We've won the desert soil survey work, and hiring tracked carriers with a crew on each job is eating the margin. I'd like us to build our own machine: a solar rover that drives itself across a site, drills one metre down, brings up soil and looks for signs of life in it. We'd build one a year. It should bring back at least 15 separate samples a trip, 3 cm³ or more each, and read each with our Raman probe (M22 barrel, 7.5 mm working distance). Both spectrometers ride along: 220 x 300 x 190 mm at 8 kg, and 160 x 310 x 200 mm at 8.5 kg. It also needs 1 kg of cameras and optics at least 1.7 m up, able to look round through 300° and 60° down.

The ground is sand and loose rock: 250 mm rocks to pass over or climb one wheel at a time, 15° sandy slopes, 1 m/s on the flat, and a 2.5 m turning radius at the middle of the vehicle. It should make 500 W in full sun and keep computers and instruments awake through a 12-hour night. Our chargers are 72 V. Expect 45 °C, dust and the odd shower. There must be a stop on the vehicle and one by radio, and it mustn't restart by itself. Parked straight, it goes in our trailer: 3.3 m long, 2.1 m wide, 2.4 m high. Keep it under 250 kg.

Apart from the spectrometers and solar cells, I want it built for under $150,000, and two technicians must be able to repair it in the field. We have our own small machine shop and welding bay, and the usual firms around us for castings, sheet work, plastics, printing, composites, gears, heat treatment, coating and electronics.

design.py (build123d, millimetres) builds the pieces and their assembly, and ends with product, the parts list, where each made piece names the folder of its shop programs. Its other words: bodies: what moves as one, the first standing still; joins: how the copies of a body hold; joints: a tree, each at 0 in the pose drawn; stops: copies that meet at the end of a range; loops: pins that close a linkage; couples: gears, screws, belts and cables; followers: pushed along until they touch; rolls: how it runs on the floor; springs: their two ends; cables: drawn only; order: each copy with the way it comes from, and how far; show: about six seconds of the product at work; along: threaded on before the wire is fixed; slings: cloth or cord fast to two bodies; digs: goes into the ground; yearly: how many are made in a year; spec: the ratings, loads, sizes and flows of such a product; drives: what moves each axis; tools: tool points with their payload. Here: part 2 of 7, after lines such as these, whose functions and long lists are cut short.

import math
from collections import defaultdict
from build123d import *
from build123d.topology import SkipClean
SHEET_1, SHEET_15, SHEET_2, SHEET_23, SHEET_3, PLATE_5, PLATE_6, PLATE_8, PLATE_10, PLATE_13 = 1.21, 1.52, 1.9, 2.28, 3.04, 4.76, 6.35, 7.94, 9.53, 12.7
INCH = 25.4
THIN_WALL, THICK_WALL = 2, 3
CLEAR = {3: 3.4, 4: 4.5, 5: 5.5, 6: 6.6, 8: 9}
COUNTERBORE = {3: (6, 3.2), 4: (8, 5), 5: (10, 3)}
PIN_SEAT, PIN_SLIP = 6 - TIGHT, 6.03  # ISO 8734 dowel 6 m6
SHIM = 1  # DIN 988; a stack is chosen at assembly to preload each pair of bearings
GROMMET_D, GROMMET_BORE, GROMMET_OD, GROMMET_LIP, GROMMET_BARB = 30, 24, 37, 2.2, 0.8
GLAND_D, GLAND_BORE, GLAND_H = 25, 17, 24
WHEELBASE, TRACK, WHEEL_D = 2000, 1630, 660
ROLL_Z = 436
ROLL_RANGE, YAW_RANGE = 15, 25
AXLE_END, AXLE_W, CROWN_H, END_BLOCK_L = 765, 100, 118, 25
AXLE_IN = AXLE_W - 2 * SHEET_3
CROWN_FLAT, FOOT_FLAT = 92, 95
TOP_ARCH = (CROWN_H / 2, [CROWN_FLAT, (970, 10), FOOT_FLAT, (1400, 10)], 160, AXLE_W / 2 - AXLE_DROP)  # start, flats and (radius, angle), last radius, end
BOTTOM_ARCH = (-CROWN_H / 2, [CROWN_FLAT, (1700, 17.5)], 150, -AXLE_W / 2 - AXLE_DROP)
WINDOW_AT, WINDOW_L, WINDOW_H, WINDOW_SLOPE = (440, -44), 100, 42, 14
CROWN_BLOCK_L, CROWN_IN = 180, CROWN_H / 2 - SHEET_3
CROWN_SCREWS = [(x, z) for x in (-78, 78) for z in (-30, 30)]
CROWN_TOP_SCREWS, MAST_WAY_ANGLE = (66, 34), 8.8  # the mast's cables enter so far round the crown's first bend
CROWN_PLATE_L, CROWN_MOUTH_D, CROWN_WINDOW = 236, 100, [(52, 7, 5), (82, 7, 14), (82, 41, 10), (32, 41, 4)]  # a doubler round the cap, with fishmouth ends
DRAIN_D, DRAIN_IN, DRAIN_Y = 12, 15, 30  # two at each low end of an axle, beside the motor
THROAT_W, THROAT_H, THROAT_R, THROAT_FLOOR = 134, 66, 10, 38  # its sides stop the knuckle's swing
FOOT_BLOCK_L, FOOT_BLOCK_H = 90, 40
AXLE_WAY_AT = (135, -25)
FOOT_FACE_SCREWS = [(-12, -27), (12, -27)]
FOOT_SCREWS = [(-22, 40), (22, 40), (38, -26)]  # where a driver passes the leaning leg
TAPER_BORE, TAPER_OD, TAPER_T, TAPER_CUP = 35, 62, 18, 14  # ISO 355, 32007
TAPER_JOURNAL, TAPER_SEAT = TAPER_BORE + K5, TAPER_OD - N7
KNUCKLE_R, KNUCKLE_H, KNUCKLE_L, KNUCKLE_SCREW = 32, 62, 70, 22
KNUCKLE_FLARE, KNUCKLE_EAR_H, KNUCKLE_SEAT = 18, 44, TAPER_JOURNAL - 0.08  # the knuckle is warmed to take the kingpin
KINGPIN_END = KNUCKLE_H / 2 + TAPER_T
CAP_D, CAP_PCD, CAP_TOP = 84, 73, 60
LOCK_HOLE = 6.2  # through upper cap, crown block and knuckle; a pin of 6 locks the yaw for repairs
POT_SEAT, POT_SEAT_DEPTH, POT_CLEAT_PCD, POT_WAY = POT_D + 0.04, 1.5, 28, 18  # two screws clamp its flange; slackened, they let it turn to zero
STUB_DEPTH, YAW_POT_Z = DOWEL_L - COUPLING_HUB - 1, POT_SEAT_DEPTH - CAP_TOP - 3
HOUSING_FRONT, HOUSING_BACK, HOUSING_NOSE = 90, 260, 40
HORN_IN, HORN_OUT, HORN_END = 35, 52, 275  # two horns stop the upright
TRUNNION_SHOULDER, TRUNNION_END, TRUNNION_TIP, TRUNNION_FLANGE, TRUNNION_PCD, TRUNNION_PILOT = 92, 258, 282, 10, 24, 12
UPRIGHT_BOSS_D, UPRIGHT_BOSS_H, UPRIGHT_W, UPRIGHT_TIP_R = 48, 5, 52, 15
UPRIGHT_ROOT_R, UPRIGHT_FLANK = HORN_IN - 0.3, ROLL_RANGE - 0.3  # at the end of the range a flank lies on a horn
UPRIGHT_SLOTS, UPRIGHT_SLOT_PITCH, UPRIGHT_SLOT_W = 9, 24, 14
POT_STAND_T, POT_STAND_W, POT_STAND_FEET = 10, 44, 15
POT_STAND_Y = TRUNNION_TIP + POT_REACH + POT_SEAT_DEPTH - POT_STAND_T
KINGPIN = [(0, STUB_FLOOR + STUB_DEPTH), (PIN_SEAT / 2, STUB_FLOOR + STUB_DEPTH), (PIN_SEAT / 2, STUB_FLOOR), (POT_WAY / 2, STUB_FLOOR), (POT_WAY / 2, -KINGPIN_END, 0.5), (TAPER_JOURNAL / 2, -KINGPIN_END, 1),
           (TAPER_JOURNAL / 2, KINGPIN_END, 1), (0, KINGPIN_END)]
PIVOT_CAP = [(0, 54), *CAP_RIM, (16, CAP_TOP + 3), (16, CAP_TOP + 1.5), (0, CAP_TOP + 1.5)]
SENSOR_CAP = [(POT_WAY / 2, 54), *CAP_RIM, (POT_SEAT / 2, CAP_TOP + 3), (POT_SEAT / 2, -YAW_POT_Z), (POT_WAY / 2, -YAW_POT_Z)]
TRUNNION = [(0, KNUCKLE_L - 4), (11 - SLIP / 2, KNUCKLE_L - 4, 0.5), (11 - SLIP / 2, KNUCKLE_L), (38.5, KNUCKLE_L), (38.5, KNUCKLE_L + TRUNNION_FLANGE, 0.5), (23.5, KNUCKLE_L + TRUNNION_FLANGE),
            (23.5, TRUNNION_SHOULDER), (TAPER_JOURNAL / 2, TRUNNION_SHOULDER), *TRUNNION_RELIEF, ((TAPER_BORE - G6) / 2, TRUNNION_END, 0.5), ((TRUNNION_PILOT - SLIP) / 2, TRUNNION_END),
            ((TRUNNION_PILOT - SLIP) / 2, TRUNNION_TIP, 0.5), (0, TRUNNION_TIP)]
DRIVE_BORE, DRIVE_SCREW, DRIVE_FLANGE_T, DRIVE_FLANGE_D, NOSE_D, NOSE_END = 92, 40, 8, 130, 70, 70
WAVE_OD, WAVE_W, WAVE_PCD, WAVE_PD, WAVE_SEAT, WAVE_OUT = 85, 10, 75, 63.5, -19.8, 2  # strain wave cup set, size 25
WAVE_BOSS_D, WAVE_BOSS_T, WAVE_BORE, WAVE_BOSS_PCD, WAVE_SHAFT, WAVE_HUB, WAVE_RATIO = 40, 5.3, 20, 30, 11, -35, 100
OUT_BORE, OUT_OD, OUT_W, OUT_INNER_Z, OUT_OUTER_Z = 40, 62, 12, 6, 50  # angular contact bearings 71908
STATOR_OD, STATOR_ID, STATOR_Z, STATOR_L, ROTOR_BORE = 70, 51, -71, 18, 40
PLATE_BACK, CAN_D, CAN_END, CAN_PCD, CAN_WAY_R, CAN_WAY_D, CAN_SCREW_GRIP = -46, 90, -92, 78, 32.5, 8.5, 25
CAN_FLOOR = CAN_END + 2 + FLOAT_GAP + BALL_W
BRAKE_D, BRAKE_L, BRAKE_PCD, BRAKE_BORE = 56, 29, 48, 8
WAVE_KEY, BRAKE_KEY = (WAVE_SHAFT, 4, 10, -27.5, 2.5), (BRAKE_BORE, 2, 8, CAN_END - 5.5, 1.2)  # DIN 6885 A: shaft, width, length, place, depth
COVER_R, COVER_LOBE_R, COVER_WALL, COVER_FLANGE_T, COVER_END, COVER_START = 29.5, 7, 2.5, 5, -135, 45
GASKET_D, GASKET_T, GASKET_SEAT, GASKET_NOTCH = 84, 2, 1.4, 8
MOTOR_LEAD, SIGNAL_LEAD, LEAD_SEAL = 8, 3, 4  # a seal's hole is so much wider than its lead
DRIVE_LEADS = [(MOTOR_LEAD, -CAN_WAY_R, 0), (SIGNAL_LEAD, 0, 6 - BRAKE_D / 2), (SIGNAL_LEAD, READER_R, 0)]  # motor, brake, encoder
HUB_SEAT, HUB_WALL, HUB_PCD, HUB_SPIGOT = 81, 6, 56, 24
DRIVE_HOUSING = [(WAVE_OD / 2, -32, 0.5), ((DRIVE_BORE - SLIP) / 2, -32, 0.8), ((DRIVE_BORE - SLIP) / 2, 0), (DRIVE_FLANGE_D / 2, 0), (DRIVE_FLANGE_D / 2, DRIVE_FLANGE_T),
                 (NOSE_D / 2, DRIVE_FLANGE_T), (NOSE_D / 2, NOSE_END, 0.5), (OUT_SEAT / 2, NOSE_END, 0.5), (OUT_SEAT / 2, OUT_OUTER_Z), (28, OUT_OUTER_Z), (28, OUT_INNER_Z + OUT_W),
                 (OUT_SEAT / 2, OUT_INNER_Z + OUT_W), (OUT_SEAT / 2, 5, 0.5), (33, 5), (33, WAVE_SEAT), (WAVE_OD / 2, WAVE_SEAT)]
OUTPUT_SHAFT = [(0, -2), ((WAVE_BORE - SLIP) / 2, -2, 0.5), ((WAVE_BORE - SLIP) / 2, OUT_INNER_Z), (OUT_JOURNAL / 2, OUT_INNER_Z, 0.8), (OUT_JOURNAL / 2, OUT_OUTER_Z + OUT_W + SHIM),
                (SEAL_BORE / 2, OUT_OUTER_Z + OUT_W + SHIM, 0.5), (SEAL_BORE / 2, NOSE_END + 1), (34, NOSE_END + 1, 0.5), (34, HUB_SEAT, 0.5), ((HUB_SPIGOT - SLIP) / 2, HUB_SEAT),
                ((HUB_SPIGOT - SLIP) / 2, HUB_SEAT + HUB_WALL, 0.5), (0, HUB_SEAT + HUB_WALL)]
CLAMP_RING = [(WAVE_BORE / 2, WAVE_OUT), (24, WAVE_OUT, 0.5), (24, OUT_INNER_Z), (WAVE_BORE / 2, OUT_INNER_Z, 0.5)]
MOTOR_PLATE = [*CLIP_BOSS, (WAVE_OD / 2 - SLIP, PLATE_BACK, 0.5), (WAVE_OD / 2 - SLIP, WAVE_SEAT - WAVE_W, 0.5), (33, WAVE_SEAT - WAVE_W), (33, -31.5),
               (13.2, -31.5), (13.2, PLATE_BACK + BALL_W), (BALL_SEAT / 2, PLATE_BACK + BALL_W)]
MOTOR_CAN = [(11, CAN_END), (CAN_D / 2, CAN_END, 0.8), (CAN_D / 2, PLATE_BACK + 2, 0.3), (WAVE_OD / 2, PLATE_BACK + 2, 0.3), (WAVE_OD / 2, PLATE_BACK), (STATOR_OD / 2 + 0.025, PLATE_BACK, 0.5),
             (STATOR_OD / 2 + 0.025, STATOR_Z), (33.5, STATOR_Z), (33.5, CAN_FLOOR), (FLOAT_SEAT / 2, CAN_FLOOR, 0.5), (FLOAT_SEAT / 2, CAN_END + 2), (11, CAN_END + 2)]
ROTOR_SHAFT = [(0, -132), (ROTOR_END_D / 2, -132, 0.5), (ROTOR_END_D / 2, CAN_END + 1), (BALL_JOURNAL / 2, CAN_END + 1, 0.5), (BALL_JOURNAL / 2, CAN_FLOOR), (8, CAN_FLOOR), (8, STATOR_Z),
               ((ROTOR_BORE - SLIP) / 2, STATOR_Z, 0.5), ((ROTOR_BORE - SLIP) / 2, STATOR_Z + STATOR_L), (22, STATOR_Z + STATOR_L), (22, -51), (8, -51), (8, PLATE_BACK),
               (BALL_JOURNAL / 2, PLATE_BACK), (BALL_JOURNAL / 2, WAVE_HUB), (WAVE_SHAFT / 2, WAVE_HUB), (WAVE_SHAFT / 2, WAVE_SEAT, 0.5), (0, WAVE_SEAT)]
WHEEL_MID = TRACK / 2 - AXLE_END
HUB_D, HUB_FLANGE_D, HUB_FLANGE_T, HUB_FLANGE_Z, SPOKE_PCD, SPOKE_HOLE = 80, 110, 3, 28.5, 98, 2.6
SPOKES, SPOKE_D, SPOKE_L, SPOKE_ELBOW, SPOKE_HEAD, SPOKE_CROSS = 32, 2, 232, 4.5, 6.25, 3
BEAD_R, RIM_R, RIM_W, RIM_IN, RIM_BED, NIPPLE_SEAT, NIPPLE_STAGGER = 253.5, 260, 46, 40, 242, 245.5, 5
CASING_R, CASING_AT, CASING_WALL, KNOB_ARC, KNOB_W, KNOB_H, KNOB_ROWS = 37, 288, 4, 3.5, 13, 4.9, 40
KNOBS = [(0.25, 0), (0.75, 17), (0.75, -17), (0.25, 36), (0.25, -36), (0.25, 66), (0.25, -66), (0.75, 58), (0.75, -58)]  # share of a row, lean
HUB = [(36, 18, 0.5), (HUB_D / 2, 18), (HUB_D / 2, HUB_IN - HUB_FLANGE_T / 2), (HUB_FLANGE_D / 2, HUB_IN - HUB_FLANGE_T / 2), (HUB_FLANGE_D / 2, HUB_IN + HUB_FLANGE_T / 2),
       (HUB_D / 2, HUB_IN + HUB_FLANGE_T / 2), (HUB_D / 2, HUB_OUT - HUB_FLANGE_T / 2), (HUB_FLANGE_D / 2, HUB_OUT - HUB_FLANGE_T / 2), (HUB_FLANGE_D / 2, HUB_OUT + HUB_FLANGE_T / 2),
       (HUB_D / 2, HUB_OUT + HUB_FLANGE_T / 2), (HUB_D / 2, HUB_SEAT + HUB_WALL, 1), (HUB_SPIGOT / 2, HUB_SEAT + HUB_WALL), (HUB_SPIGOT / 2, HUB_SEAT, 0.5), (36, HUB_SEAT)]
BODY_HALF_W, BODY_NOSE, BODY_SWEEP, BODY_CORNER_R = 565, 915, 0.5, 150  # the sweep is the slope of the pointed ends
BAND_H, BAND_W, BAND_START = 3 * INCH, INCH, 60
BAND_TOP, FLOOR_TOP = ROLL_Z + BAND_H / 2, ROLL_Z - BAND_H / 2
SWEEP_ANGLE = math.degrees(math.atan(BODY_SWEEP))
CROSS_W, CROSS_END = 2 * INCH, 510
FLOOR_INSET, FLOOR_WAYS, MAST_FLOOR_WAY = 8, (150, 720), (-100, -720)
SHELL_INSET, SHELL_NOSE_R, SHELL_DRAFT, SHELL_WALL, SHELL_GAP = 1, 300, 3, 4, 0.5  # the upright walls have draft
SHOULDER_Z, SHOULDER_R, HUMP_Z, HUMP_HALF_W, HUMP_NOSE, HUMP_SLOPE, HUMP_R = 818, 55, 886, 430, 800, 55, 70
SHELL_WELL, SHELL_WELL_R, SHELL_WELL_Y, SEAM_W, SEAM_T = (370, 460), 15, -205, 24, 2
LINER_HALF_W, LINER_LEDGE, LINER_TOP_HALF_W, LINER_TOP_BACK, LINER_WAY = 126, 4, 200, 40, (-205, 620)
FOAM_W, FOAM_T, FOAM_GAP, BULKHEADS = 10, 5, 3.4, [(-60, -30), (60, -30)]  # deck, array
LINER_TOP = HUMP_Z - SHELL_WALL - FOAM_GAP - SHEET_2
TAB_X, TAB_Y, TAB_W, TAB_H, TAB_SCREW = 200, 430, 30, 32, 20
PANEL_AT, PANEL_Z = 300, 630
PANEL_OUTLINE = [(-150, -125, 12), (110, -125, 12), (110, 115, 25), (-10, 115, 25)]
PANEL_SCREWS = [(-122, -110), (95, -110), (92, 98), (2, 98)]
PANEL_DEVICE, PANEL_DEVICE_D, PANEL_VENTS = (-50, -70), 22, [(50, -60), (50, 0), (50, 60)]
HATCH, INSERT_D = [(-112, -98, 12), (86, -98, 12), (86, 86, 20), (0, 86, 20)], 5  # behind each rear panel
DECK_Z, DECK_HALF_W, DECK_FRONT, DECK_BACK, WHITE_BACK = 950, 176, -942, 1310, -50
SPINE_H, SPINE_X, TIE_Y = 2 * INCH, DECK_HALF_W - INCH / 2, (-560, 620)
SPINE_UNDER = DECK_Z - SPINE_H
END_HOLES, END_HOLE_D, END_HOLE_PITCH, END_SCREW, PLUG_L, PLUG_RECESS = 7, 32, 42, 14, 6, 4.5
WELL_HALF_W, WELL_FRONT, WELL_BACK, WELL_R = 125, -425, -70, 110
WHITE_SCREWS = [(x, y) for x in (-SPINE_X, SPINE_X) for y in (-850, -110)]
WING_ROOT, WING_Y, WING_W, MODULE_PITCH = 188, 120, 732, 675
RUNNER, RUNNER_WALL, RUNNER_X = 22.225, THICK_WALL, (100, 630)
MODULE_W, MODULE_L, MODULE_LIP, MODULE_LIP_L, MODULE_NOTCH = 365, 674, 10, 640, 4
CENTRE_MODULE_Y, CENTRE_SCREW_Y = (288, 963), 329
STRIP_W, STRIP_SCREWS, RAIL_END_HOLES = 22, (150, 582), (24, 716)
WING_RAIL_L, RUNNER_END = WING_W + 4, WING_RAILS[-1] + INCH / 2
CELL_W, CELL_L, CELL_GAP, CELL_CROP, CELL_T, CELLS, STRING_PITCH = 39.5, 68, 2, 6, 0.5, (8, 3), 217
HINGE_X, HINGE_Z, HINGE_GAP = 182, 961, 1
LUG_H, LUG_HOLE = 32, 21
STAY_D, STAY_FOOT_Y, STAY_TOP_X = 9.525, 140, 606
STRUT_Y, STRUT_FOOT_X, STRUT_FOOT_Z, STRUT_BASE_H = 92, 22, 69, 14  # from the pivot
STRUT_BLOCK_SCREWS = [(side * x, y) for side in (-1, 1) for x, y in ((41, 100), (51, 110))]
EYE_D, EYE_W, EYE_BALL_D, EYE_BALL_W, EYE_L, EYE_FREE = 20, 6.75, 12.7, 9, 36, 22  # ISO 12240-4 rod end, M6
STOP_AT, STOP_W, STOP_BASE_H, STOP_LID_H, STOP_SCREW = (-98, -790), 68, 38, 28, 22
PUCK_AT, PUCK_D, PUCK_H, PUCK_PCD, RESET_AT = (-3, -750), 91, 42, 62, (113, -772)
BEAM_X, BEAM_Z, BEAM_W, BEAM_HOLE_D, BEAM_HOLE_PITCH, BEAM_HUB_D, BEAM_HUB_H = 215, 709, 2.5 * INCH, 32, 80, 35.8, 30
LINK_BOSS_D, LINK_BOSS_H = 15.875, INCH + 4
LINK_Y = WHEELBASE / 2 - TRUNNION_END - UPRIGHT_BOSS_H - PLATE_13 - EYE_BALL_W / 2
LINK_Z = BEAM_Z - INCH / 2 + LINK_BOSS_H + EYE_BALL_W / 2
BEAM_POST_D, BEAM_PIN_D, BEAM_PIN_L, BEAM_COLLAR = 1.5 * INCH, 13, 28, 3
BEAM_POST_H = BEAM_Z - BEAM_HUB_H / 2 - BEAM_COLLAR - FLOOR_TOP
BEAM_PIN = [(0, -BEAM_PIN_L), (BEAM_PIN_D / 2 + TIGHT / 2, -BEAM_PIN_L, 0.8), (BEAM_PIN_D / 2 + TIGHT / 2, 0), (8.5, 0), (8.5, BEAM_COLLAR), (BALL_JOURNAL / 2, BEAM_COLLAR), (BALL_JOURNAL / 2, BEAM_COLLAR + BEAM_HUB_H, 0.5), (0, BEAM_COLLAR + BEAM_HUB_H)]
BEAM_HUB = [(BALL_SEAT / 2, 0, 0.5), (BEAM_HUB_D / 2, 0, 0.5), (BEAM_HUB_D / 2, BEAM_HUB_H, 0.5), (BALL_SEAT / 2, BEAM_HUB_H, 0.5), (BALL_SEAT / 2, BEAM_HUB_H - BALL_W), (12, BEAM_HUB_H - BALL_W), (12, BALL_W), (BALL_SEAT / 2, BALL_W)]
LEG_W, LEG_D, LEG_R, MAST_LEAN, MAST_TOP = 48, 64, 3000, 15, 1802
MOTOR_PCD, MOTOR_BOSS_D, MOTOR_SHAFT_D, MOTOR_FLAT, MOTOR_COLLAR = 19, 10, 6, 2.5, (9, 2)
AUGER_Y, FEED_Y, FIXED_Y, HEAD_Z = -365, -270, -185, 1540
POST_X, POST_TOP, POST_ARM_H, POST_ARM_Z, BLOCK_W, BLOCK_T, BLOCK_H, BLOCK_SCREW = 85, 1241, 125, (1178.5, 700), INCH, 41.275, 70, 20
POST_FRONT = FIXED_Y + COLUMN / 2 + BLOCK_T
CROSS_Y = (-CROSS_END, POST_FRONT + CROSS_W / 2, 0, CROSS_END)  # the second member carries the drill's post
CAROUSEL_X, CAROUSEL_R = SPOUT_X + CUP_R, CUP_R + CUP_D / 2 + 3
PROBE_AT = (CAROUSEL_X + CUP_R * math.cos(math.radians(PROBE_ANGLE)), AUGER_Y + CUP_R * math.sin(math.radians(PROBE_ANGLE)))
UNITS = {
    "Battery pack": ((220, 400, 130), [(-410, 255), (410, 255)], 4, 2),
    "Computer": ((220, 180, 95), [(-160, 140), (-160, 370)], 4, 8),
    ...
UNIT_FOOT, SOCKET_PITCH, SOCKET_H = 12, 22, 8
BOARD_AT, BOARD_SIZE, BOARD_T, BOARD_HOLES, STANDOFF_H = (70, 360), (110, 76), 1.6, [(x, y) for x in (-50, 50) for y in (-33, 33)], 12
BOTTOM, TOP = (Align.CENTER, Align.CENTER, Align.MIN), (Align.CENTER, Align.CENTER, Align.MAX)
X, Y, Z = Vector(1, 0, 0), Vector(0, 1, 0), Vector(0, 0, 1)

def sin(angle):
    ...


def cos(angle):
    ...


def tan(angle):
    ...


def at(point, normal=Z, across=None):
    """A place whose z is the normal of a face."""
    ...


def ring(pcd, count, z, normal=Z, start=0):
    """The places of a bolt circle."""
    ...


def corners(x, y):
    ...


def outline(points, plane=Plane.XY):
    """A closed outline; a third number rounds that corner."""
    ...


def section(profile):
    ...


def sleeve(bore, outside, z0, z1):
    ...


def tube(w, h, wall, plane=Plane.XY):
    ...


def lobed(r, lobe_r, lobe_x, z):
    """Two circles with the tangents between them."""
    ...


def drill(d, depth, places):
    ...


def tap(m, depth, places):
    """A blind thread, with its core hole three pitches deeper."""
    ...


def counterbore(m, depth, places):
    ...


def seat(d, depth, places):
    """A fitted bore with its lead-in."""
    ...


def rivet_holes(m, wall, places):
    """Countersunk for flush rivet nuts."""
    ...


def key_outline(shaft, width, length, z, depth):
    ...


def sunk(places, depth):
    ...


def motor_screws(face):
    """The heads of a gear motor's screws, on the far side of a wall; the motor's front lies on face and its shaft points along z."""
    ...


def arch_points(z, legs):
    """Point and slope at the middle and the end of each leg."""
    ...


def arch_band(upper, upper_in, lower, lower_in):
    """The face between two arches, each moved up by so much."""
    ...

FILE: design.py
FOOT_POINT, FOOT_SLOPE = arch_points(*TOP_ARCH[:2])[5]
FEET = [Pos(side * FOOT_POINT.X, 0, FOOT_POINT.Y) * Rot(0, side * FOOT_SLOPE, 0) for side in (1, -1)]
FOOT_HOLES = [foot * Pos(side * x, y) for foot, side in zip(FEET, (1, -1)) for x, y in FOOT_SCREWS]
WAY_POINT = arch_points(TOP_ARCH[0], [CROWN_FLAT, (TOP_ARCH[1][1][0], MAST_WAY_ANGLE)])[-1][0]
MAST_WAYS = [Pos(side * WAY_POINT.X, 0, WAY_POINT.Y) * Rot(0, side * MAST_WAY_ANGLE, 0) for side in (1, -1)]


def face_screws(y):
    """The screws in an axle's side at y."""
    return [at((x, y, z), Y * math.copysign(1, y)) for x, z in CROWN_SCREWS] + [foot * at((x, y, z - SHEET_3), Y * math.copysign(1, y)) for foot in FEET for x, z in FOOT_FACE_SCREWS]


def make_axle_front():
    with BuildPart() as side:
        extrude(arch_band(TOP_ARCH, 0, BOTTOM_ARCH, 0), SHEET_3, dir=Y)
        drill(CLEAR[5], SHEET_3, face_screws(SHEET_3))
    return side.part


def make_axle_back():
    with BuildPart() as side:
        add(make_axle_front())
        with BuildSketch(Plane.XZ):
            RectangleRounded(THROAT_W, THROAT_H, THROAT_R)
            for hand in (1, -1):
                with Locations((hand * WINDOW_AT[0], WINDOW_AT[1])):
                    SlotOverall(WINDOW_L, WINDOW_H, rotation=-hand * WINDOW_SLOPE)
                with Locations((hand * AXLE_WAY_AT[0], AXLE_WAY_AT[1])):
                    Circle(GROMMET_D / 2)
        extrude(amount=-SHEET_3, mode=Mode.SUBTRACT)
    return side.part


def make_axle_top():
    with BuildPart() as strip:
        extrude(arch_band(TOP_ARCH, 0, TOP_ARCH, -SHEET_3), AXLE_IN / 2, both=True)
        drill(CAP_D + 1, SHEET_3, [Pos(0, 0, CROWN_H / 2)])
        drill(CLEAR[5], SHEET_3, [Pos(*p, CROWN_H / 2) for p in corners(*CROWN_TOP_SCREWS)])
    return strip.part


def make_axle_mast_top():
    with BuildPart() as strip:
        add(make_axle_top())
        drill(CLEAR[6], SHEET_3, FOOT_HOLES)
        drill(GROMMET_D, 2 * SHEET_3, MAST_WAYS)
    return strip.part


def make_axle_bottom():
    with BuildPart() as strip:
        extrude(arch_band(BOTTOM_ARCH, SHEET_3, BOTTOM_ARCH, 0), AXLE_IN / 2, both=True)
        drill(CAP_D + 1, SHEET_3, [Pos(0, 0, -CROWN_IN)])
        drill(DRAIN_D, SHEET_3, [Pos(*p, BOTTOM_ARCH[-1] + SHEET_3) for p in corners(AXLE_END - END_BLOCK_L - DRAIN_IN, DRAIN_Y)])
    return strip.part


def make_crown_plate():
    with BuildPart() as plate:
        with BuildSketch():
            Rectangle(CROWN_PLATE_L, AXLE_IN)
            Circle(CAP_D / 2 + 0.5, mode=Mode.SUBTRACT)
            with Locations(*[(side * (CROWN_FLAT + CROWN_MOUTH_D / 2), 0) for side in (1, -1)]):
                Circle(CROWN_MOUTH_D / 2, mode=Mode.SUBTRACT)
        extrude(amount=SHEET_2)
        for sx, sy in corners(1, 1):
            extrude(outline([(sx * x, sy * y, r) for x, y, r in CROWN_WINDOW]), SHEET_2, both=True, mode=Mode.SUBTRACT)
    return plate.part


def make_axle_end():
    with BuildPart() as block:
        Box(AXLE_W, AXLE_W, END_BLOCK_L, align=TOP)
        seat(DRIVE_BORE, END_BLOCK_L, [Pos()])
        tap(6, 14, [Pos(*p) for p in corners(DRIVE_SCREW, DRIVE_SCREW)])
    return block.part


def make_crown_block():
    with BuildPart() as block:
        Box(CROWN_BLOCK_L, AXLE_IN, 2 * CROWN_IN)
        with BuildSketch(Plane.XZ.offset(THROAT_FLOOR)):
            RectangleRounded(THROAT_W, THROAT_H, THROAT_R)
        extrude(amount=-AXLE_W, mode=Mode.SUBTRACT)
        for side in (1, -1):
            seat(TAPER_SEAT, CROWN_IN, [at(Z * side * CROWN_IN, Z * side)])
            tap(4, 9, ring(CAP_PCD, 4, side * CROWN_IN, Z * side, 45))
            tap(5, 11, [at((x, side * AXLE_IN / 2, z), Y * side) for x, z in CROWN_SCREWS])
        tap(5, 11, [Pos(*p, CROWN_IN) for p in corners(*CROWN_TOP_SCREWS)])
        drill(LOCK_HOLE, CROWN_IN, ring(CAP_PCD, 1, CROWN_IN, start=90))
    return block.part


def make_foot_block():
    with BuildPart() as block:
        Box(FOOT_BLOCK_L, AXLE_IN, FOOT_BLOCK_H, align=TOP)
        drill(AXLE_IN / 2, FOOT_BLOCK_H, [Pos()])
        tap(6, 14, [Pos(*p) for p in sorted({(side * x, y) for side in (1, -1) for x, y in FOOT_SCREWS})])
        tap(5, 11, [at((x, side * AXLE_IN / 2, z), Y * side) for side in (1, -1) for x, z in FOOT_FACE_SCREWS])
    return block.part


# ---------------------------------------------------------------- Pivots and averaging linkage
def make_knuckle():
    apex = KNUCKLE_R / sin(KNUCKLE_FLARE)
    half = (apex + KNUCKLE_L) * tan(KNUCKLE_FLARE)
    with BuildPart() as knuckle:
        extrude(outline([(0, -apex, KNUCKLE_R), (half, KNUCKLE_L), (-half, KNUCKLE_L)]), KNUCKLE_H / 2, both=True)
        for way in (Vector(side * cos(YAW_RANGE), sin(YAW_RANGE)) for side in (1, -1)):  # at full lock an ear lies flat on the throat's side
            split(bisect_by=Plane(way * THROAT_W / 2, z_dir=way), keep=Keep.BOTTOM)
        with Locations(*[(x, 0, z) for x, z in corners(2 * KNUCKLE_R, KNUCKLE_H / 2)]):
            Box(2 * KNUCKLE_R, 3 * KNUCKLE_L, KNUCKLE_H - KNUCKLE_EAR_H, mode=Mode.SUBTRACT)
        seat(KNUCKLE_SEAT, KNUCKLE_H, [Pos(0, 0, KNUCKLE_H / 2)])
        drill(LOCK_HOLE, KNUCKLE_H, ring(CAP_PCD, 1, KNUCKLE_H / 2, start=90))  # right through, so that sand falls out
        seat(22, 5, [at(Y * KNUCKLE_L, Y)])
        tap(8, 18, [at((x, KNUCKLE_L, z), Y) for x, z in corners(KNUCKLE_SCREW, KNUCKLE_SCREW)])
    return knuckle.part


def make_kingpin():
    with BuildPart() as pin:
        revolve(section(KINGPIN), Axis.Z)
    return pin.part


def make_pivot_cap():
    with BuildPart() as cap:
        revolve(section(PIVOT_CAP), Axis.Z)
        drill(LOCK_HOLE, CAP_TOP - CROWN_IN, ring(CAP_PCD, 1, CAP_TOP, start=90))
        drill(CLEAR[4], CAP_TOP - CROWN_IN, ring(CAP_PCD, 4, CAP_TOP, start=45))
    return cap.part


def make_sensor_cap():
    with BuildPart() as cap:
        revolve(section(SENSOR_CAP), Axis.Z)
        drill(CLEAR[4], CAP_TOP - CROWN_IN, ring(CAP_PCD, 4, CAP_TOP, start=45))
        drill(4, CAP_TOP - KINGPIN_END, ring(POT_CLEAT_PCD, 2, CAP_TOP + 3))
    return cap.part


TRUNNION_SCREWS = [Pos(*p, KNUCKLE_L + TRUNNION_FLANGE) for p in corners(KNUCKLE_SCREW, KNUCKLE_SCREW)]


def make_trunnion():
    with BuildPart() as shaft:
        revolve(section(TRUNNION), Axis.Z)
        drill(CLEAR[8], TRUNNION_FLANGE, TRUNNION_SCREWS)
        tap(6, 14, ring(TRUNNION_PCD, 4, TRUNNION_END, start=45))
        drill(PIN_SEAT, 13, ring(TRUNNION_PCD, 2, TRUNNION_END))
        drill(PIN_SEAT, STUB_DEPTH, [Pos(0, 0, TRUNNION_TIP)])
    return shaft.part


BAND_WAY, BAND_INWARD = Vector(cos(SWEEP_ANGLE), sin(SWEEP_ANGLE)), Vector(-sin(SWEEP_ANGLE), cos(SWEEP_ANGLE))
BAND_END = Vector(BAND_START, WHEELBASE / 2 - BODY_NOSE + BAND_START * BODY_SWEEP)  # outer corner of the band's end, from the pivot


def make_roll_housing():
    wing, waist = BAND_END - BAND_INWARD * 4, BAND_END + BAND_INWARD * 40
    half = [(HOUSING_NOSE, HOUSING_FRONT, 15), (wing.X, wing.Y - 9, 3), (wing.X, wing.Y), (waist.X, waist.Y, 12), (waist.X, HOUSING_BACK - 40, 40), (HORN_OUT, HOUSING_BACK - 18, 20),
            (HORN_OUT, HORN_END, 3), (HORN_IN, HORN_END), (HORN_IN, HOUSING_BACK)]
    with BuildPart() as housing:
        extrude(outline(half + [(-p[0], *p[1:]) for p in half[::-1]]), BAND_H / 2, both=True)
        drill(TAPER_OD - 8, HOUSING_BACK - HOUSING_FRONT, [at(Y * HOUSING_BACK, Y)])
        seat(TAPER_SEAT, TRUNNION_SHOULDER + TAPER_T - HOUSING_FRONT, [at(Y * HOUSING_FRONT, -Y)])
        seat(TAPER_SEAT, HOUSING_BACK - TRUNNION_END + SHIM + TAPER_T, [at(Y * HOUSING_BACK, Y)])
        tap(5, 12, [Pos(*p, BAND_H / 2) for p in STRUT_BLOCK_SCREWS])
    return housing.part


def make_upright():
    height, face = LINK_Z - ROLL_Z, UPRIGHT_BOSS_H + PLATE_13
    with BuildPart() as lever:
        extrude(lobed(UPRIGHT_W / 2, UPRIGHT_TIP_R, height, UPRIGHT_BOSS_H), PLATE_13)
        extrude(lobed(UPRIGHT_ROOT_R, UPRIGHT_TIP_R, (UPRIGHT_ROOT_R - UPRIGHT_TIP_R) / sin(UPRIGHT_FLANK), UPRIGHT_BOSS_H), PLATE_13)
        Cylinder(UPRIGHT_BOSS_D / 2, UPRIGHT_BOSS_H, align=BOTTOM)
        drill(UPRIGHT_SLOT_W, PLATE_13, [Pos(height - (k + 1.5) * UPRIGHT_SLOT_PITCH, 0, face) for k in range(UPRIGHT_SLOTS)])
        seat(TRUNNION_PILOT, face, [at((0, 0, 0), -Z)])
        drill(CLEAR[6], face, ring(TRUNNION_PCD, 4, face, start=45))
        drill(PIN_SLIP, face, ring(TRUNNION_PCD, 2, face, start=90))
        drill(6, PLATE_13, [Pos(height, 0, face)])
    return lever.part


def make_pot_stand():
    with BuildPart() as stand:
        extrude(outline([(-POT_STAND_W / 2, -BAND_H / 2), (POT_STAND_W / 2, -BAND_H / 2), (POT_STAND_W / 2, 18, 12), (-POT_STAND_W / 2, 18, 12)]), POT_STAND_T)
        drill(POT_WAY, POT_STAND_T, [Pos(0, 0, POT_STAND_T)])
        drill(POT_SEAT, POT_SEAT_DEPTH, [Pos(0, 0, POT_STAND_T)])
        drill(4, POT_STAND_T, ring(POT_CLEAT_PCD, 2, POT_STAND_T))
        tap(4, 9, [at((side * POT_STAND_FEET, -BAND_H / 2, POT_STAND_T / 2), -Y) for side in (1, -1)])
    return stand.part


def make_averaging_beam():
    with BuildPart() as beam:
        extrude(tube(BEAM_W, INCH, THICK_WALL, Plane.XZ), LINK_Y + 12, both=True)
        drill(BEAM_HUB_D + 0.2, INCH, [Pos(0, 0, INCH / 2)])
        drill(BEAM_HOLE_D, INCH, [Pos(0, side * k * BEAM_HOLE_PITCH, INCH / 2) for side in (1, -1) for k in range(1, 9)])
        drill(16, INCH, [Pos(0, side * LINK_Y, INCH / 2) for side in (1, -1)])
    return beam.part


def make_beam_hub():
    with BuildPart() as hub:
        revolve(section(BEAM_HUB), Axis.Z)
    return hub.part


def make_beam_post():
    with BuildPart() as post:
        Cylinder(BEAM_POST_D / 2, BEAM_POST_H, align=BOTTOM)
        drill(BEAM_PIN_D, BEAM_PIN_L + 2, [Pos(0, 0, BEAM_POST_H)])
    return post.part


def make_beam_pin():
    with BuildPart() as pin:
        revolve(section(BEAM_PIN), Axis.Z)
        tap(5, 12, [Pos(0, 0, BEAM_COLLAR + BEAM_HUB_H)])
    return pin.part


def make_link_boss():
    with BuildPart() as boss:
        Cylinder(LINK_BOSS_D / 2, LINK_BOSS_H, align=BOTTOM)
        tap(6, 14, [Pos(0, 0, LINK_BOSS_H)])
    return boss.part


def tie_rod(centres):
    """A rod for two rod ends whose balls lie so far apart."""
    with BuildPart() as rod:
        with Locations((0, 0, EYE_FREE)):
            Cylinder(STAY_D / 2, centres - 2 * EYE_FREE, align=BOTTOM)
        tap(6, 16, [at(Z * EYE_FREE, -Z), at(Z * (centres - EYE_FREE))])
    return rod.part


STAY_ENDS = (Vector(BODY_HALF_W + PLATE_10 + EYE_BALL_W / 2, STAY_FOOT_Y, ROLL_Z), Vector(STAY_TOP_X, MODULE_PITCH / 2, DECK_Z - INCH - LUG_HOLE))
STRUT_ENDS = (Vector(STRUT_FOOT_X, STRUT_Y, STRUT_FOOT_Z), Vector(SPINE_X, STRUT_Y, SPINE_UNDER - LUG_HOLE - ROLL_Z))


def make_averaging_link():
    return tie_rod(BEAM_X)


def make_wing_stay():
    return tie_rod((STAY_ENDS[1] - STAY_ENDS[0]).length)


def make_deck_strut():
    return tie_rod((STRUT_ENDS[1] - STRUT_ENDS[0]).length)

# ---------------------------------------------------------------- Wheel drives and wheels
def make_drive_housing():
    with BuildPart() as housing:
        revolve(section(DRIVE_HOUSING), Axis.Z)
        Box(AXLE_W, AXLE_W, 4 * NOSE_END, mode=Mode.INTERSECT)
        drill(CLEAR[6], DRIVE_FLANGE_T, [Pos(*p, DRIVE_FLANGE_T) for p in corners(DRIVE_SCREW, DRIVE_SCREW)])
        tap(4, 11, ring(WAVE_PCD, 8, WAVE_SEAT, -Z))
    return housing.part


def make_output_shaft():
    with BuildPart() as shaft:
        revolve(section(OUTPUT_SHAFT), Axis.Z)
        tap(6, 11, ring(WAVE_BOSS_PCD, 8, OUT_INNER_Z, -Z))
        drill(6, HUB_SEAT - NOSE_END - 1, ring(HUB_PCD, 6, HUB_SEAT))
    return shaft.part


def make_clamp_ring():
    with BuildPart() as clamp:
        revolve(section(CLAMP_RING), Axis.Z)
        drill(CLEAR[6], OUT_INNER_Z - WAVE_OUT, ring(WAVE_BOSS_PCD, 8, OUT_INNER_Z))
    return clamp.part


def make_boss_washer():
    with BuildPart() as washer:
        revolve(sleeve(WAVE_BORE, WAVE_BOSS_D, 0, SHEET_23), Axis.Z)
        drill(CLEAR[6], SHEET_23, ring(WAVE_BOSS_PCD, 8, SHEET_23))
    return washer.part


def make_motor_plate():
    with BuildPart() as plate:
        revolve(section(MOTOR_PLATE), Axis.Z)
        counterbore(4, WAVE_SEAT - WAVE_W - PLATE_BACK, ring(WAVE_PCD, 8, PLATE_BACK, -Z))
        tap(3, 7, ring(CAN_PCD, 4, PLATE_BACK, -Z, 22.5))
    return plate.part


def make_motor_can():
    with BuildPart() as can:
        revolve(section(MOTOR_CAN), Axis.Z)
        drill(CLEAR[3], PLATE_BACK - CAN_END, ring(CAN_PCD, 4, CAN_END, -Z, 22.5))
        drill(COUNTERBORE[3][0], PLATE_BACK - CAN_END - CAN_SCREW_GRIP, ring(CAN_PCD, 4, CAN_END, -Z, 22.5))
        drill(3, CAN_FLOOR - CAN_END, ring(BRAKE_PCD, 3, CAN_END, -Z, 60))
        tap(3, 8, ring(CAN_PCD, 4, CAN_END, -Z, COVER_START))
        with Locations((-CAN_WAY_R, 0, STATOR_Z - 3)):
            Cylinder(CAN_WAY_D / 2, STATOR_Z - 3 - CAN_END, align=TOP, mode=Mode.SUBTRACT)
            Cone(CAN_WAY_D / 2, 0, 0.3 * CAN_WAY_D, align=BOTTOM, mode=Mode.SUBTRACT)
    return can.part


def gasket_outline(room):
    """Notched for the cover's screws."""
    with BuildSketch(Plane.XY.offset(CAN_END)) as sketch:
        Circle(GASKET_D / 2 + room)
        with PolarLocations(CAN_PCD / 2, 4, COVER_START):
            Circle(GASKET_NOTCH / 2 - room, mode=Mode.SUBTRACT)
    return sketch.sketch


def make_drive_gasket():
    with BuildPart() as gasket:
        extrude(gasket_outline(0), -GASKET_T)
        extrude(lobed(COVER_R, COVER_LOBE_R, -CAN_WAY_R, CAN_END), GASKET_T, dir=-Z, mode=Mode.SUBTRACT)
    return gasket.part


COVER_SCREWS = ring(CAN_PCD, 4, CAN_END - COVER_FLANGE_T, -Z, COVER_START)
LEAD_SEALS = [(d, at((x, y, COVER_END - COVER_WALL), -Z)) for d, x, y in DRIVE_LEADS]


def make_drive_cover():
    with BuildPart() as cover:
        with Locations((0, 0, CAN_END)):
            Cylinder(CAN_D / 2, COVER_FLANGE_T, align=TOP)
        extrude(lobed(COVER_R + COVER_WALL, COVER_LOBE_R + COVER_WALL, -CAN_WAY_R, CAN_END), CAN_END - COVER_END + COVER_WALL, dir=-Z)
        extrude(lobed(COVER_R, COVER_LOBE_R, -CAN_WAY_R, CAN_END), CAN_END - COVER_END, dir=-Z, mode=Mode.SUBTRACT)
        extrude(gasket_outline(0.4), -GASKET_SEAT, mode=Mode.SUBTRACT)
        drill(CLEAR[3], COVER_FLANGE_T, COVER_SCREWS)
        for d, place in LEAD_SEALS:
            drill(d + LEAD_SEAL, COVER_WALL, [place])
    return cover.part


def make_rotor_shaft():
    with BuildPart() as shaft:
        revolve(section(ROTOR_SHAFT), Axis.Z)
        for key in (WAVE_KEY, BRAKE_KEY):
            extrude(key_outline(*key), key[1], mode=Mode.SUBTRACT)
        tap(3, 8, [Pos(0, 0, WAVE_SEAT)])
    return shaft.part


def lacing():
    """For each spoke: its hole in the hub, its place (z along the shank, x through the elbow) and its nipple's seat."""
    spokes = []
    for k in range(SPOKES):
        flange, lead = (1, -1)[k % 2], (1, -1)[k // 2 % 2]
        angle = 360 * k / SPOKES
        far = angle + lead * SPOKE_CROSS * 720 / SPOKES
        hole = Vector(SPOKE_PCD / 2 * cos(angle), SPOKE_PCD / 2 * sin(angle), WHEEL_MID + flange * HUB_FLANGE_Z)
        nipple = Vector(NIPPLE_SEAT * cos(far), NIPPLE_SEAT * sin(far), WHEEL_MID + flange * NIPPLE_STAGGER)
        through = Z * -lead * flange
        for _ in range(3):
            shank = (nipple - hole + through * SPOKE_ELBOW).normalized()
            through = (through - shank * through.dot(shank)).normalized()
        spokes.append((hole, at(hole - through * SPOKE_ELBOW, shank, through), at(nipple, shank)))
    return spokes


LACING = lacing()


def make_hub():
    with BuildPart() as hub:
        revolve(section(HUB), Axis.Z)
        drill(CLEAR[6], HUB_WALL, ring(HUB_PCD, 6, HUB_SEAT + HUB_WALL))
        drill(SPOKE_HOLE, HUB_FLANGE_T, [Pos(hole + Z * HUB_FLANGE_T / 2) for hole, _, _ in LACING])
    return hub.part


def make_spoke():
    with BuildPart() as spoke:
        with BuildLine() as path:
            FilletPolyline((SPOKE_HEAD, 0, 0), (0, 0, 0), (0, 0, SPOKE_L), radius=SPOKE_D)
        with BuildSketch(Plane.YZ.offset(SPOKE_HEAD)):
            Circle(SPOKE_D / 2)
        sweep(path=path.wire())
        with Locations(at(X * SPOKE_HEAD, X)):
            Cylinder(SPOKE_D, 1.2, align=BOTTOM)
    return spoke.part


def make_spoke_nipple():
    with BuildPart() as nipple:
        revolve(section([(1, -11), (2, -11), (2, 0), (3.5, 0), (3.5, 3), (1, 3)]), Axis.Z)
    return nipple.part


def make_rim():
    half = [(RIM_BED, 11), (BEAD_R - 4, RIM_W / 2), (RIM_R, RIM_W / 2), (RIM_R, RIM_IN / 2), (BEAD_R, RIM_IN / 2), (BEAD_R, 15), (NIPPLE_SEAT + 1, 10)]
    with BuildPart() as rim:
        revolve(section([(r, WHEEL_MID + w) for r, w in half] + [(r, WHEEL_MID - w) for r, w in half[::-1]]), Axis.Z)
        drill(4.2, 8, [seat for _, _, seat in LACING])
        drill(7.4, 4, sunk([seat for _, _, seat in LACING], -4))
        with Locations(at((RIM_BED * cos(180 / SPOKES) + cos(180 / SPOKES), RIM_BED * sin(180 / SPOKES), WHEEL_MID), (-cos(180 / SPOKES), -sin(180 / SPOKES), 0))):
            Cylinder(4, 30, align=BOTTOM)  # valve
    return rim.part


def make_tyre():
    wall, bead = RIM_IN / 2 - CASING_WALL, (RIM_R, math.sqrt(CASING_R ** 2 - (CASING_AT - RIM_R) ** 2))
    knob = outline([(CASING_R + rise, w * KNOB_W / 2) for rise, w in ((-2, -1), (KNOB_H, -0.85), (KNOB_H, 0.85), (-2, 1))], Plane.XZ)
    with BuildPart() as row:
        with BuildSketch(Plane.XZ):
            with BuildLine():
                ThreePointArc(bead, (CASING_AT + CASING_R, 0), (bead[0], -bead[1]))
                ThreePointArc((RIM_R + 2, wall), (CASING_AT + CASING_R - CASING_WALL, 0), (RIM_R + 2, -wall))
                for side in (1, -1):
                    Polyline(*[(r, side * w) for r, w in (bead, (RIM_R, RIM_IN / 2), (BEAD_R, RIM_IN / 2), (BEAD_R, wall), (RIM_R + 2, wall))])
            make_face()
        revolve(axis=Axis.Z, revolution_arc=360 / KNOB_ROWS)
        for share, lean in KNOBS:
            revolve(Rot(0, 0, share * 360 / KNOB_ROWS - KNOB_ARC / 2) * Pos(CASING_AT, 0, 0) * Rot(0, -lean, 0) * knob, Axis.Z, KNOB_ARC)
    with BuildPart() as tyre, SkipClean():
        with PolarLocations(0, KNOB_ROWS):
            add(row.part)
    return tyre.part


# ---------------------------------------------------------------- Frame and shell
def body_plan(half_w, nose, corner_r, nose_r, inset, z):
    """The body's six-sided plan."""
    nose, half_w = nose - inset / cos(SWEEP_ANGLE), half_w - inset
    side = nose - half_w * BODY_SWEEP
    half = [(0, -nose, nose_r - inset), (half_w, -side, corner_r - inset), (half_w, side, corner_r - inset)]
    return outline(half + [(-x, -y, r) for x, y, r in half], Plane.XY.offset(z))


BAND_R = BODY_CORNER_R - BAND_W / 2
BAND_FROM = BAND_END + BAND_INWARD * BAND_W / 2 - Y * WHEELBASE / 2
BAND_KNEE = BAND_FROM + BAND_WAY * ((BODY_HALF_W - BAND_W / 2 - BAND_FROM.X) / BAND_WAY.X)


def make_frame_band():
    with BuildPart() as band:
        with BuildLine() as path:
            FilletPolyline(BAND_FROM, BAND_KNEE, (BAND_KNEE.X, -BAND_KNEE.Y), (BAND_FROM.X, -BAND_FROM.Y), radius=BAND_R)
        sweep(tube(BAND_W, BAND_H, THICK_WALL, Plane(BAND_FROM, x_dir=BAND_INWARD, z_dir=BAND_WAY)), path.wire())
    return band.part


def make_cross_member():
    with BuildPart() as member:
        extrude(tube(CROSS_W, BAND_H, THIN_WALL, Plane.YZ), BODY_HALF_W - BAND_W, both=True)
    return member.part


def make_centre_member():
    with BuildPart() as member:
        add(make_cross_member())
        drill(BEAM_POST_D + 0.4, BAND_H, [Pos(BEAM_X, 0, BAND_H / 2)])
        drill(INCH + 0.1, BAND_H, [Pos(side * SPINE_X, 0, BAND_H / 2) for side in (1, -1)])
    return member.part


def unit_feet(name):
    (length, width, _), _, screws, _ = UNITS[name]
    return corners(length / 2 - UNIT_FOOT, width / 2 - UNIT_FOOT)[::4 // screws]


ENDS = [Pos(0, -WHEELBASE / 2, ROLL_Z), Pos(0, WHEELBASE / 2, ROLL_Z) * Rot(0, 0, 180)]
CAROUSEL_MOTOR = at((CAROUSEL_X, AUGER_Y, FLOOR_TOP), -Z, X)
POT_STAND_SCREWS = [(side * POT_STAND_FEET, end * (WHEELBASE / 2 - POT_STAND_Y - POT_STAND_T / 2)) for end in (-1, 1) for side in (1, -1)]
LINER_FRONT, LINER_BACK = CROSS_Y[0] + CROSS_W / 2 + SHEET_15, POST_FRONT + CROSS_W  # inner faces; each end lies on a cross member
POST_SCREWS = [at((0, POST_FRONT + PLATE_13, z + side * BLOCK_SCREW), Y) for z in POST_ARM_Z for side in (1, -1)]


def make_floor():
    with BuildPart() as floor:
        extrude(body_plan(BODY_HALF_W, BODY_NOSE, BODY_CORNER_R, BODY_CORNER_R, FLOOR_INSET, 0), -SHEET_23)
        with BuildSketch():
            with Locations((0, (LINER_FRONT + POST_FRONT) / 2)):
                RectangleRounded(2 * (LINER_HALF_W - LINER_LEDGE), POST_FRONT - LINER_FRONT - 2 * LINER_LEDGE, 10)
        extrude(amount=-SHEET_23, mode=Mode.SUBTRACT)
        drill(GLAND_D + 0.5, SHEET_23, [*corners(*FLOOR_WAYS), MAST_FLOOR_WAY])
        drill(PANEL_DEVICE_D + 0.5, SHEET_23, [PROBE_AT])
        drill(CLEAR[4], SHEET_23, POT_STAND_SCREWS + [(x + dx, y + dy) for name in UNITS for x, y in UNITS[name][1] for dx, dy in unit_feet(name)])
        drill(CLEAR[3], SHEET_23, [(BOARD_AT[0] + x, BOARD_AT[1] + y) for x, y in BOARD_HOLES] + [(p.position.X, p.position.Y) for p in motor_screws(CAROUSEL_MOTOR)])
        drill(MOTOR_BOSS_D + 0.3, SHEET_23, [(CAROUSEL_X, AUGER_Y)])
    return floor.part


def make_deck_post():
    with BuildPart() as post:
        Cylinder(INCH / 2, SPINE_UNDER - FLOOR_TOP, align=BOTTOM)
        tap(6, 16, [Pos(0, 0, SPINE_UNDER - FLOOR_TOP)])
    return post.part


def make_well_side():
    with BuildPart() as side:
        extrude(outline([(LINER_FRONT, FLOOR_TOP), (POST_FRONT, FLOOR_TOP), (POST_FRONT, BAND_TOP), (LINER_BACK, BAND_TOP), (LINER_BACK, LINER_TOP), (LINER_FRONT, LINER_TOP)]), SHEET_15)
        drill(GROMMET_D, SHEET_15, [Pos(*LINER_WAY, SHEET_15)])
    return side.part


def make_well_front():
    with BuildPart() as end:
        with Locations((0, FLOOR_TOP)):
            Box(2 * (LINER_HALF_W + SHEET_15), LINER_TOP - FLOOR_TOP, SHEET_15, align=(Align.CENTER, Align.MIN, Align.MIN))
    return end.part


def make_well_back():
    with BuildPart() as end:
        add(make_well_front())
        drill(12, SHEET_15, [Pos(0, p.position.Z, SHEET_15) for p in POST_SCREWS[2:]])  # a driver reaches the drill's lower screws
    return end.part


def make_well_top():
    with BuildPart() as top:
        extrude(outline([(x * LINER_TOP_HALF_W, (LINER_FRONT - 8, LINER_TOP_BACK)[y > 0], 10) for x, y in corners(1, 1)]), SHEET_2)
        extrude(outline([(x * LINER_HALF_W, (WELL_FRONT, LINER_BACK)[y > 0]) for x, y in corners(1, 1)]), SHEET_2, mode=Mode.SUBTRACT)
        drill(INCH + 0.2, SHEET_2, [Pos(side * SPINE_X, 0, SHEET_2) for side in (1, -1)])
        drill(PANEL_DEVICE_D + 0.5, SHEET_2, [Pos(*p, SHEET_2) for p in BULKHEADS])
    return top.part


def make_stay_lug():
    with BuildPart() as lug:
        extrude(outline([(-INCH / 2, -LUG_HOLE), (INCH / 2, -LUG_HOLE), (INCH / 2, LUG_H - LUG_HOLE, 8), (-INCH / 2, LUG_H - LUG_HOLE, 8)]), -PLATE_10)
        drill(6, PLATE_10, [Pos()])
    return lug.part


def make_strut_block():
    face = STRUT_Y + EYE_BALL_W / 2
    with BuildPart() as block:
        extrude(outline([(-58, 116), (-58, 98, 8), (-30, 84, 40), (30, 84, 40), (58, 98, 8), (58, 116)], Plane.XY.offset(BAND_H / 2)), STRUT_BASE_H)
        with Locations((0, face + PLATE_10 / 2, BAND_H / 2)):
            Box(2 * STRUT_FOOT_X + 22, PLATE_10, STRUT_FOOT_Z + 10 - BAND_H / 2, align=BOTTOM)
        drill(CLEAR[5], STRUT_BASE_H, [Pos(*p, BAND_H / 2 + STRUT_BASE_H) for p in STRUT_BLOCK_SCREWS])
        drill(6, PLATE_10, [at((side * STRUT_FOOT_X, face, STRUT_FOOT_Z), -Y) for side in (1, -1)])
    return block.part


def on_shell(foot, outward, z):
    """A place on the shell's drafted wall, over a point of the band's edge; y runs up the wall."""
    point = Vector(foot) - outward * (SHELL_INSET + (z - BAND_TOP) * tan(SHELL_DRAFT)) + Z * z
    return at(point, outward * cos(SHELL_DRAFT) + Z * sin(SHELL_DRAFT), Z.cross(outward))


TABS = {side: [on_shell(foot, outward, BAND_TOP + TAB_SCREW + 0.3) for fore in (-1, 1)
               for foot, outward in (((side * BODY_HALF_W, fore * TAB_Y), X * side), ((side * TAB_X, fore * (BODY_NOSE - TAB_X * BODY_SWEEP)), Vector(side * sin(SWEEP_ANGLE), fore * cos(SWEEP_ANGLE))))] for side in (1, -1)}
PANELS = [on_shell((side * PANEL_AT, BODY_NOSE - PANEL_AT * BODY_SWEEP), Vector(side * sin(SWEEP_ANGLE), cos(SWEEP_ANGLE)), PANEL_Z) * Pos(0, 0, SHEET_15 * (side > 0)) * Rot(0, 180 * (side > 0), 0) for side in (-1, 1)]


def panel_face(panel, point):
    """A place on the outer face of a rear panel; the second panel is the first one turned over."""
    return panel * Pos(*point, SHEET_15) if panel is PANELS[0] else panel * Pos(*point) * Rot(0, 180, 0)


def shell_form(inset, below=0):
    """The shell's outside, or the room so far inside it."""
    with BuildPart() as form:
        edge = SHELL_INSET + inset / cos(SHELL_DRAFT) - below * tan(SHELL_DRAFT)
        extrude(body_plan(BODY_HALF_W, BODY_NOSE, BODY_CORNER_R, SHELL_NOSE_R, edge, BAND_TOP - below), SHOULDER_Z - inset - BAND_TOP + below, taper=SHELL_DRAFT)
        fillet(form.faces().sort_by(Axis.Z)[-1].edges(), SHOULDER_R - inset)
        hump = body_plan(HUMP_HALF_W, HUMP_NOSE, 2 * BODY_CORNER_R, SHELL_NOSE_R, inset * tan(45 - HUMP_SLOPE / 2), SHOULDER_Z - inset)
        extrude(hump, HUMP_Z - SHOULDER_Z, taper=HUMP_SLOPE)
        fillet(form.faces().sort_by(Axis.Z)[-1].edges(), HUMP_R - inset)
        fillet(form.faces().filter_by(Axis.Z).sort_by(Axis.Z)[1].inner_wires()[0].edges(), HUMP_R / 2 + inset)
    return form.part


def shell_half(side):
    panel = PANELS[side > 0]
    with BuildPart() as shell:
        add(shell_form(0, -SHELL_GAP))
        add(shell_form(SHELL_WALL, 1), mode=Mode.SUBTRACT)
        split(bisect_by=Plane(X * side * SHELL_GAP, z_dir=X * side))  # each half slides off sideways
        with BuildSketch(Plane.XY.offset(HUMP_Z)):
            with Locations((0, SHELL_WELL_Y)):
                RectangleRounded(*SHELL_WELL, SHELL_WELL_R)
        extrude(amount=-2 * SHELL_WALL, mode=Mode.SUBTRACT)
        extrude(outline(HATCH, Plane(panel)), 2 * SHELL_WALL, both=True, mode=Mode.SUBTRACT)
        drill(CLEAR[4], 3 * SHELL_WALL, sunk(TABS[side], -1))
        drill(INSERT_D, 3 * SHELL_WALL, [panel_face(panel, p) for p in PANEL_SCREWS])
    return shell.part


def make_left_shell():
    return shell_half(1)


def make_right_shell():
    return shell_half(-1)


def make_shell_tab():
    with BuildPart() as tab:
        extrude(outline([(-TAB_W / 2, -TAB_SCREW), (TAB_W / 2, -TAB_SCREW), (TAB_W / 2, TAB_H - TAB_SCREW, 8), (-TAB_W / 2, TAB_H - TAB_SCREW, 8)]), -PLATE_5)
        drill(4, PLATE_5, [Pos()])
    return tab.part


def make_rear_panel():
    with BuildPart() as panel:
        extrude(outline(PANEL_OUTLINE), SHEET_15)
        with BuildSketch():
            with Locations(*PANEL_VENTS):
                with GridLocations(1, 8, 1, 3):
                    SlotOverall(44, 4)
        extrude(amount=SHEET_15, mode=Mode.SUBTRACT)
        drill(CLEAR[4], SHEET_15, [Pos(*p, SHEET_15) for p in PANEL_SCREWS])
        drill(PANEL_DEVICE_D + 0.5, SHEET_15, [Pos(*PANEL_DEVICE, SHEET_15)])
    return panel.part


# ---------------------------------------------------------------- Deck and wings
SPINE_NUTS = [y for _, y in WHITE_SCREWS[:2]] + [y + side * CENTRE_SCREW_Y for y in CENTRE_MODULE_Y for side in (-1, 1)]


def make_spine_rail():
    with BuildPart() as rail:
        extrude(tube(INCH, SPINE_H, THIN_WALL, Plane.XZ.offset(-DECK_FRONT)), DECK_FRONT - DECK_BACK)
        rivet_holes(4, THIN_WALL, [Pos(0, y, SPINE_H / 2) for y in SPINE_NUTS])
        drill(11, THIN_WALL, [Pos(0, 0, SPINE_H / 2)])
        drill(CLEAR[6], THIN_WALL, [at(Z * -SPINE_H / 2, -Z)])
    return rail.part


def make_spine_tie():
    with BuildPart() as tie:
        extrude(tube(INCH, INCH, THIN_WALL, Plane.YZ), DECK_HALF_W - INCH, both=True)
    return tie.part


def make_spine_plug():
    with BuildPart() as plug:
        Box(INCH - 2 * THIN_WALL - 0.2, SPINE_H - 2 * THIN_WALL - 0.2, PLUG_L, align=TOP)
        drill(4, PLUG_L, [(0, -END_SCREW), (0, END_SCREW)])
    return plug.part


def make_spine_end():
    with BuildPart() as plate:
        with BuildSketch():
            RectangleRounded(2 * DECK_HALF_W, SPINE_H, 2)
            with GridLocations(END_HOLE_PITCH, 1, END_HOLES, 1):
                Circle(END_HOLE_D / 2, mode=Mode.SUBTRACT)
            with Locations(*corners(SPINE_X, END_SCREW)):
                Circle(CLEAR[4] / 2, mode=Mode.SUBTRACT)
        extrude(amount=SHEET_3)
    return plate.part


STOP_SCREWS = [(STOP_AT[0] + side * STOP_SCREW, STOP_AT[1]) for side in (1, -1)]
PUCK_HOLES = ring(PUCK_PCD, 3, 0, -Z, 90)
PUCK_SCREWS = [(PUCK_AT[0] + p.position.X, PUCK_AT[1] + p.position.Y) for p in PUCK_HOLES]


def make_white_deck():
    with BuildPart() as deck:
        extrude(outline([(-DECK_HALF_W, DECK_FRONT, 2), (DECK_HALF_W, DECK_FRONT, 2), (DECK_HALF_W, WHITE_BACK, 2), (-DECK_HALF_W, WHITE_BACK, 2)]), SHEET_3)
        extrude(outline([(-WELL_HALF_W, WELL_FRONT, WELL_R), (WELL_HALF_W, WELL_FRONT, WELL_R), (WELL_HALF_W, WELL_BACK, 20), (-WELL_HALF_W, WELL_BACK, 20)]), SHEET_3, mode=Mode.SUBTRACT)
        drill(CLEAR[4], SHEET_3, [Pos(*p, SHEET_3) for p in WHITE_SCREWS + STOP_SCREWS + PUCK_SCREWS])
        drill(12, SHEET_3, [Pos(*p, SHEET_3) for p in (PUCK_AT, RESET_AT)])
    return deck.part


def make_centre_panel():
    with BuildPart() as panel:
        with BuildSketch():
            RectangleRounded(2 * DECK_HALF_W, MODULE_L, 2)
            with Locations(*corners(SPINE_X, CENTRE_SCREW_Y)):
                Circle(CLEAR[4] / 2, mode=Mode.SUBTRACT)
        extrude(amount=SHEET_1)
    return panel.part


def make_wing_panel():
    half, t = MODULE_W / 2, SHEET_1
    with BuildPart() as panel:
        channel = [(-half, t - MODULE_LIP), (t - half, t - MODULE_LIP), (t - half, 0, t), (half - t, 0, t), (half - t, t - MODULE_LIP), (half, t - MODULE_LIP), (half, t, 2 * t), (-half, t, 2 * t)]
        extrude(outline(channel, Plane.XZ), MODULE_LIP_L / 2, both=True)
        Box(MODULE_W - 2 * MODULE_NOTCH, MODULE_L, t, align=BOTTOM)
        drill(CLEAR[4], t, [Pos(*p, t) for p in corners(half - STRIP_SCREWS[0], MODULE_PITCH / 2)])
    return panel.part


def make_cell_string():
    w, l = CELL_W / 2, CELL_L / 2
    with BuildPart() as string:
        with BuildSketch():
            with GridLocations(CELL_W + CELL_GAP, CELL_L + CELL_GAP, *CELLS):
                Polygon((-w, -l), (w, -l), (w, l - CELL_CROP), (w - CELL_CROP, l), (CELL_CROP - w, l), (-w, l - CELL_CROP), align=None)
            with GridLocations(1, CELL_L + CELL_GAP, 1, CELLS[1]):
                Rectangle((CELLS[0] - 1) * (CELL_W + CELL_GAP), 6)  # interconnects
            with Locations(((CELL_W + CELL_GAP) / 2, 0)):
                Rectangle(6, (CELLS[1] - 1) * (CELL_L + CELL_GAP))
        extrude(amount=CELL_T)
    return string.part


def make_wing_rail():
    with BuildPart() as rail:
        extrude(tube(INCH, INCH, THIN_WALL, Plane.YZ), WING_RAIL_L)
        rivet_holes(4, THIN_WALL, [Pos(x, 0, INCH / 2) for x in STRIP_SCREWS])
        drill(5, INCH, [at((x, INCH / 2, 0), Y) for x in RAIL_END_HOLES])
    return rail.part


def make_wing_runner():
    with BuildPart() as runner:
        extrude(tube(RUNNER, RUNNER, RUNNER_WALL, Plane.XZ), RUNNER_END, both=True)
    return runner.part

def tube_cap(inside):
    """Welded flush into a tube's end."""
    with BuildPart() as cap:
        Box(inside - 0.2, inside - 0.2, SHEET_3, align=TOP)
    return cap.part


def make_rail_cap():
    return tube_cap(INCH - 2 * THIN_WALL)


def make_runner_cap():
    return tube_cap(RUNNER - 2 * RUNNER_WALL)


def make_clamp_strip():
    with BuildPart() as strip:
        with BuildSketch():
            RectangleRounded(WING_W, STRIP_W, 2, align=(Align.MIN, Align.CENTER))
        extrude(amount=SHEET_2)
        drill(CLEAR[4], SHEET_2, [Pos(x, 0, SHEET_2) for x in STRIP_SCREWS])
    return strip.part


def make_hinge_leaf():
    back, foot = DECK_HALF_W - HINGE_X, DECK_Z - INCH - HINGE_Z
    with BuildPart() as leaf:
        with BuildSketch():
            Circle(-back)
            Polygon((back, 0), (back, foot), (0, foot), (-back, foot / 2), (-back, 0), align=None)
        extrude(amount=INCH / 2, both=True)
        drill(CLEAR[5], INCH, [Pos(0, 0, INCH / 2)])
    return leaf.part


# ---------------------------------------------------------------- Mast and head
LEG_FOOT = (ENDS[0] * FEET[0] * Pos(0, 0, PLATE_8)).position
MAST = Pos(0, LEG_FOOT.Y, LEG_FOOT.Z) * Rot(MAST_LEAN, 0, 0)
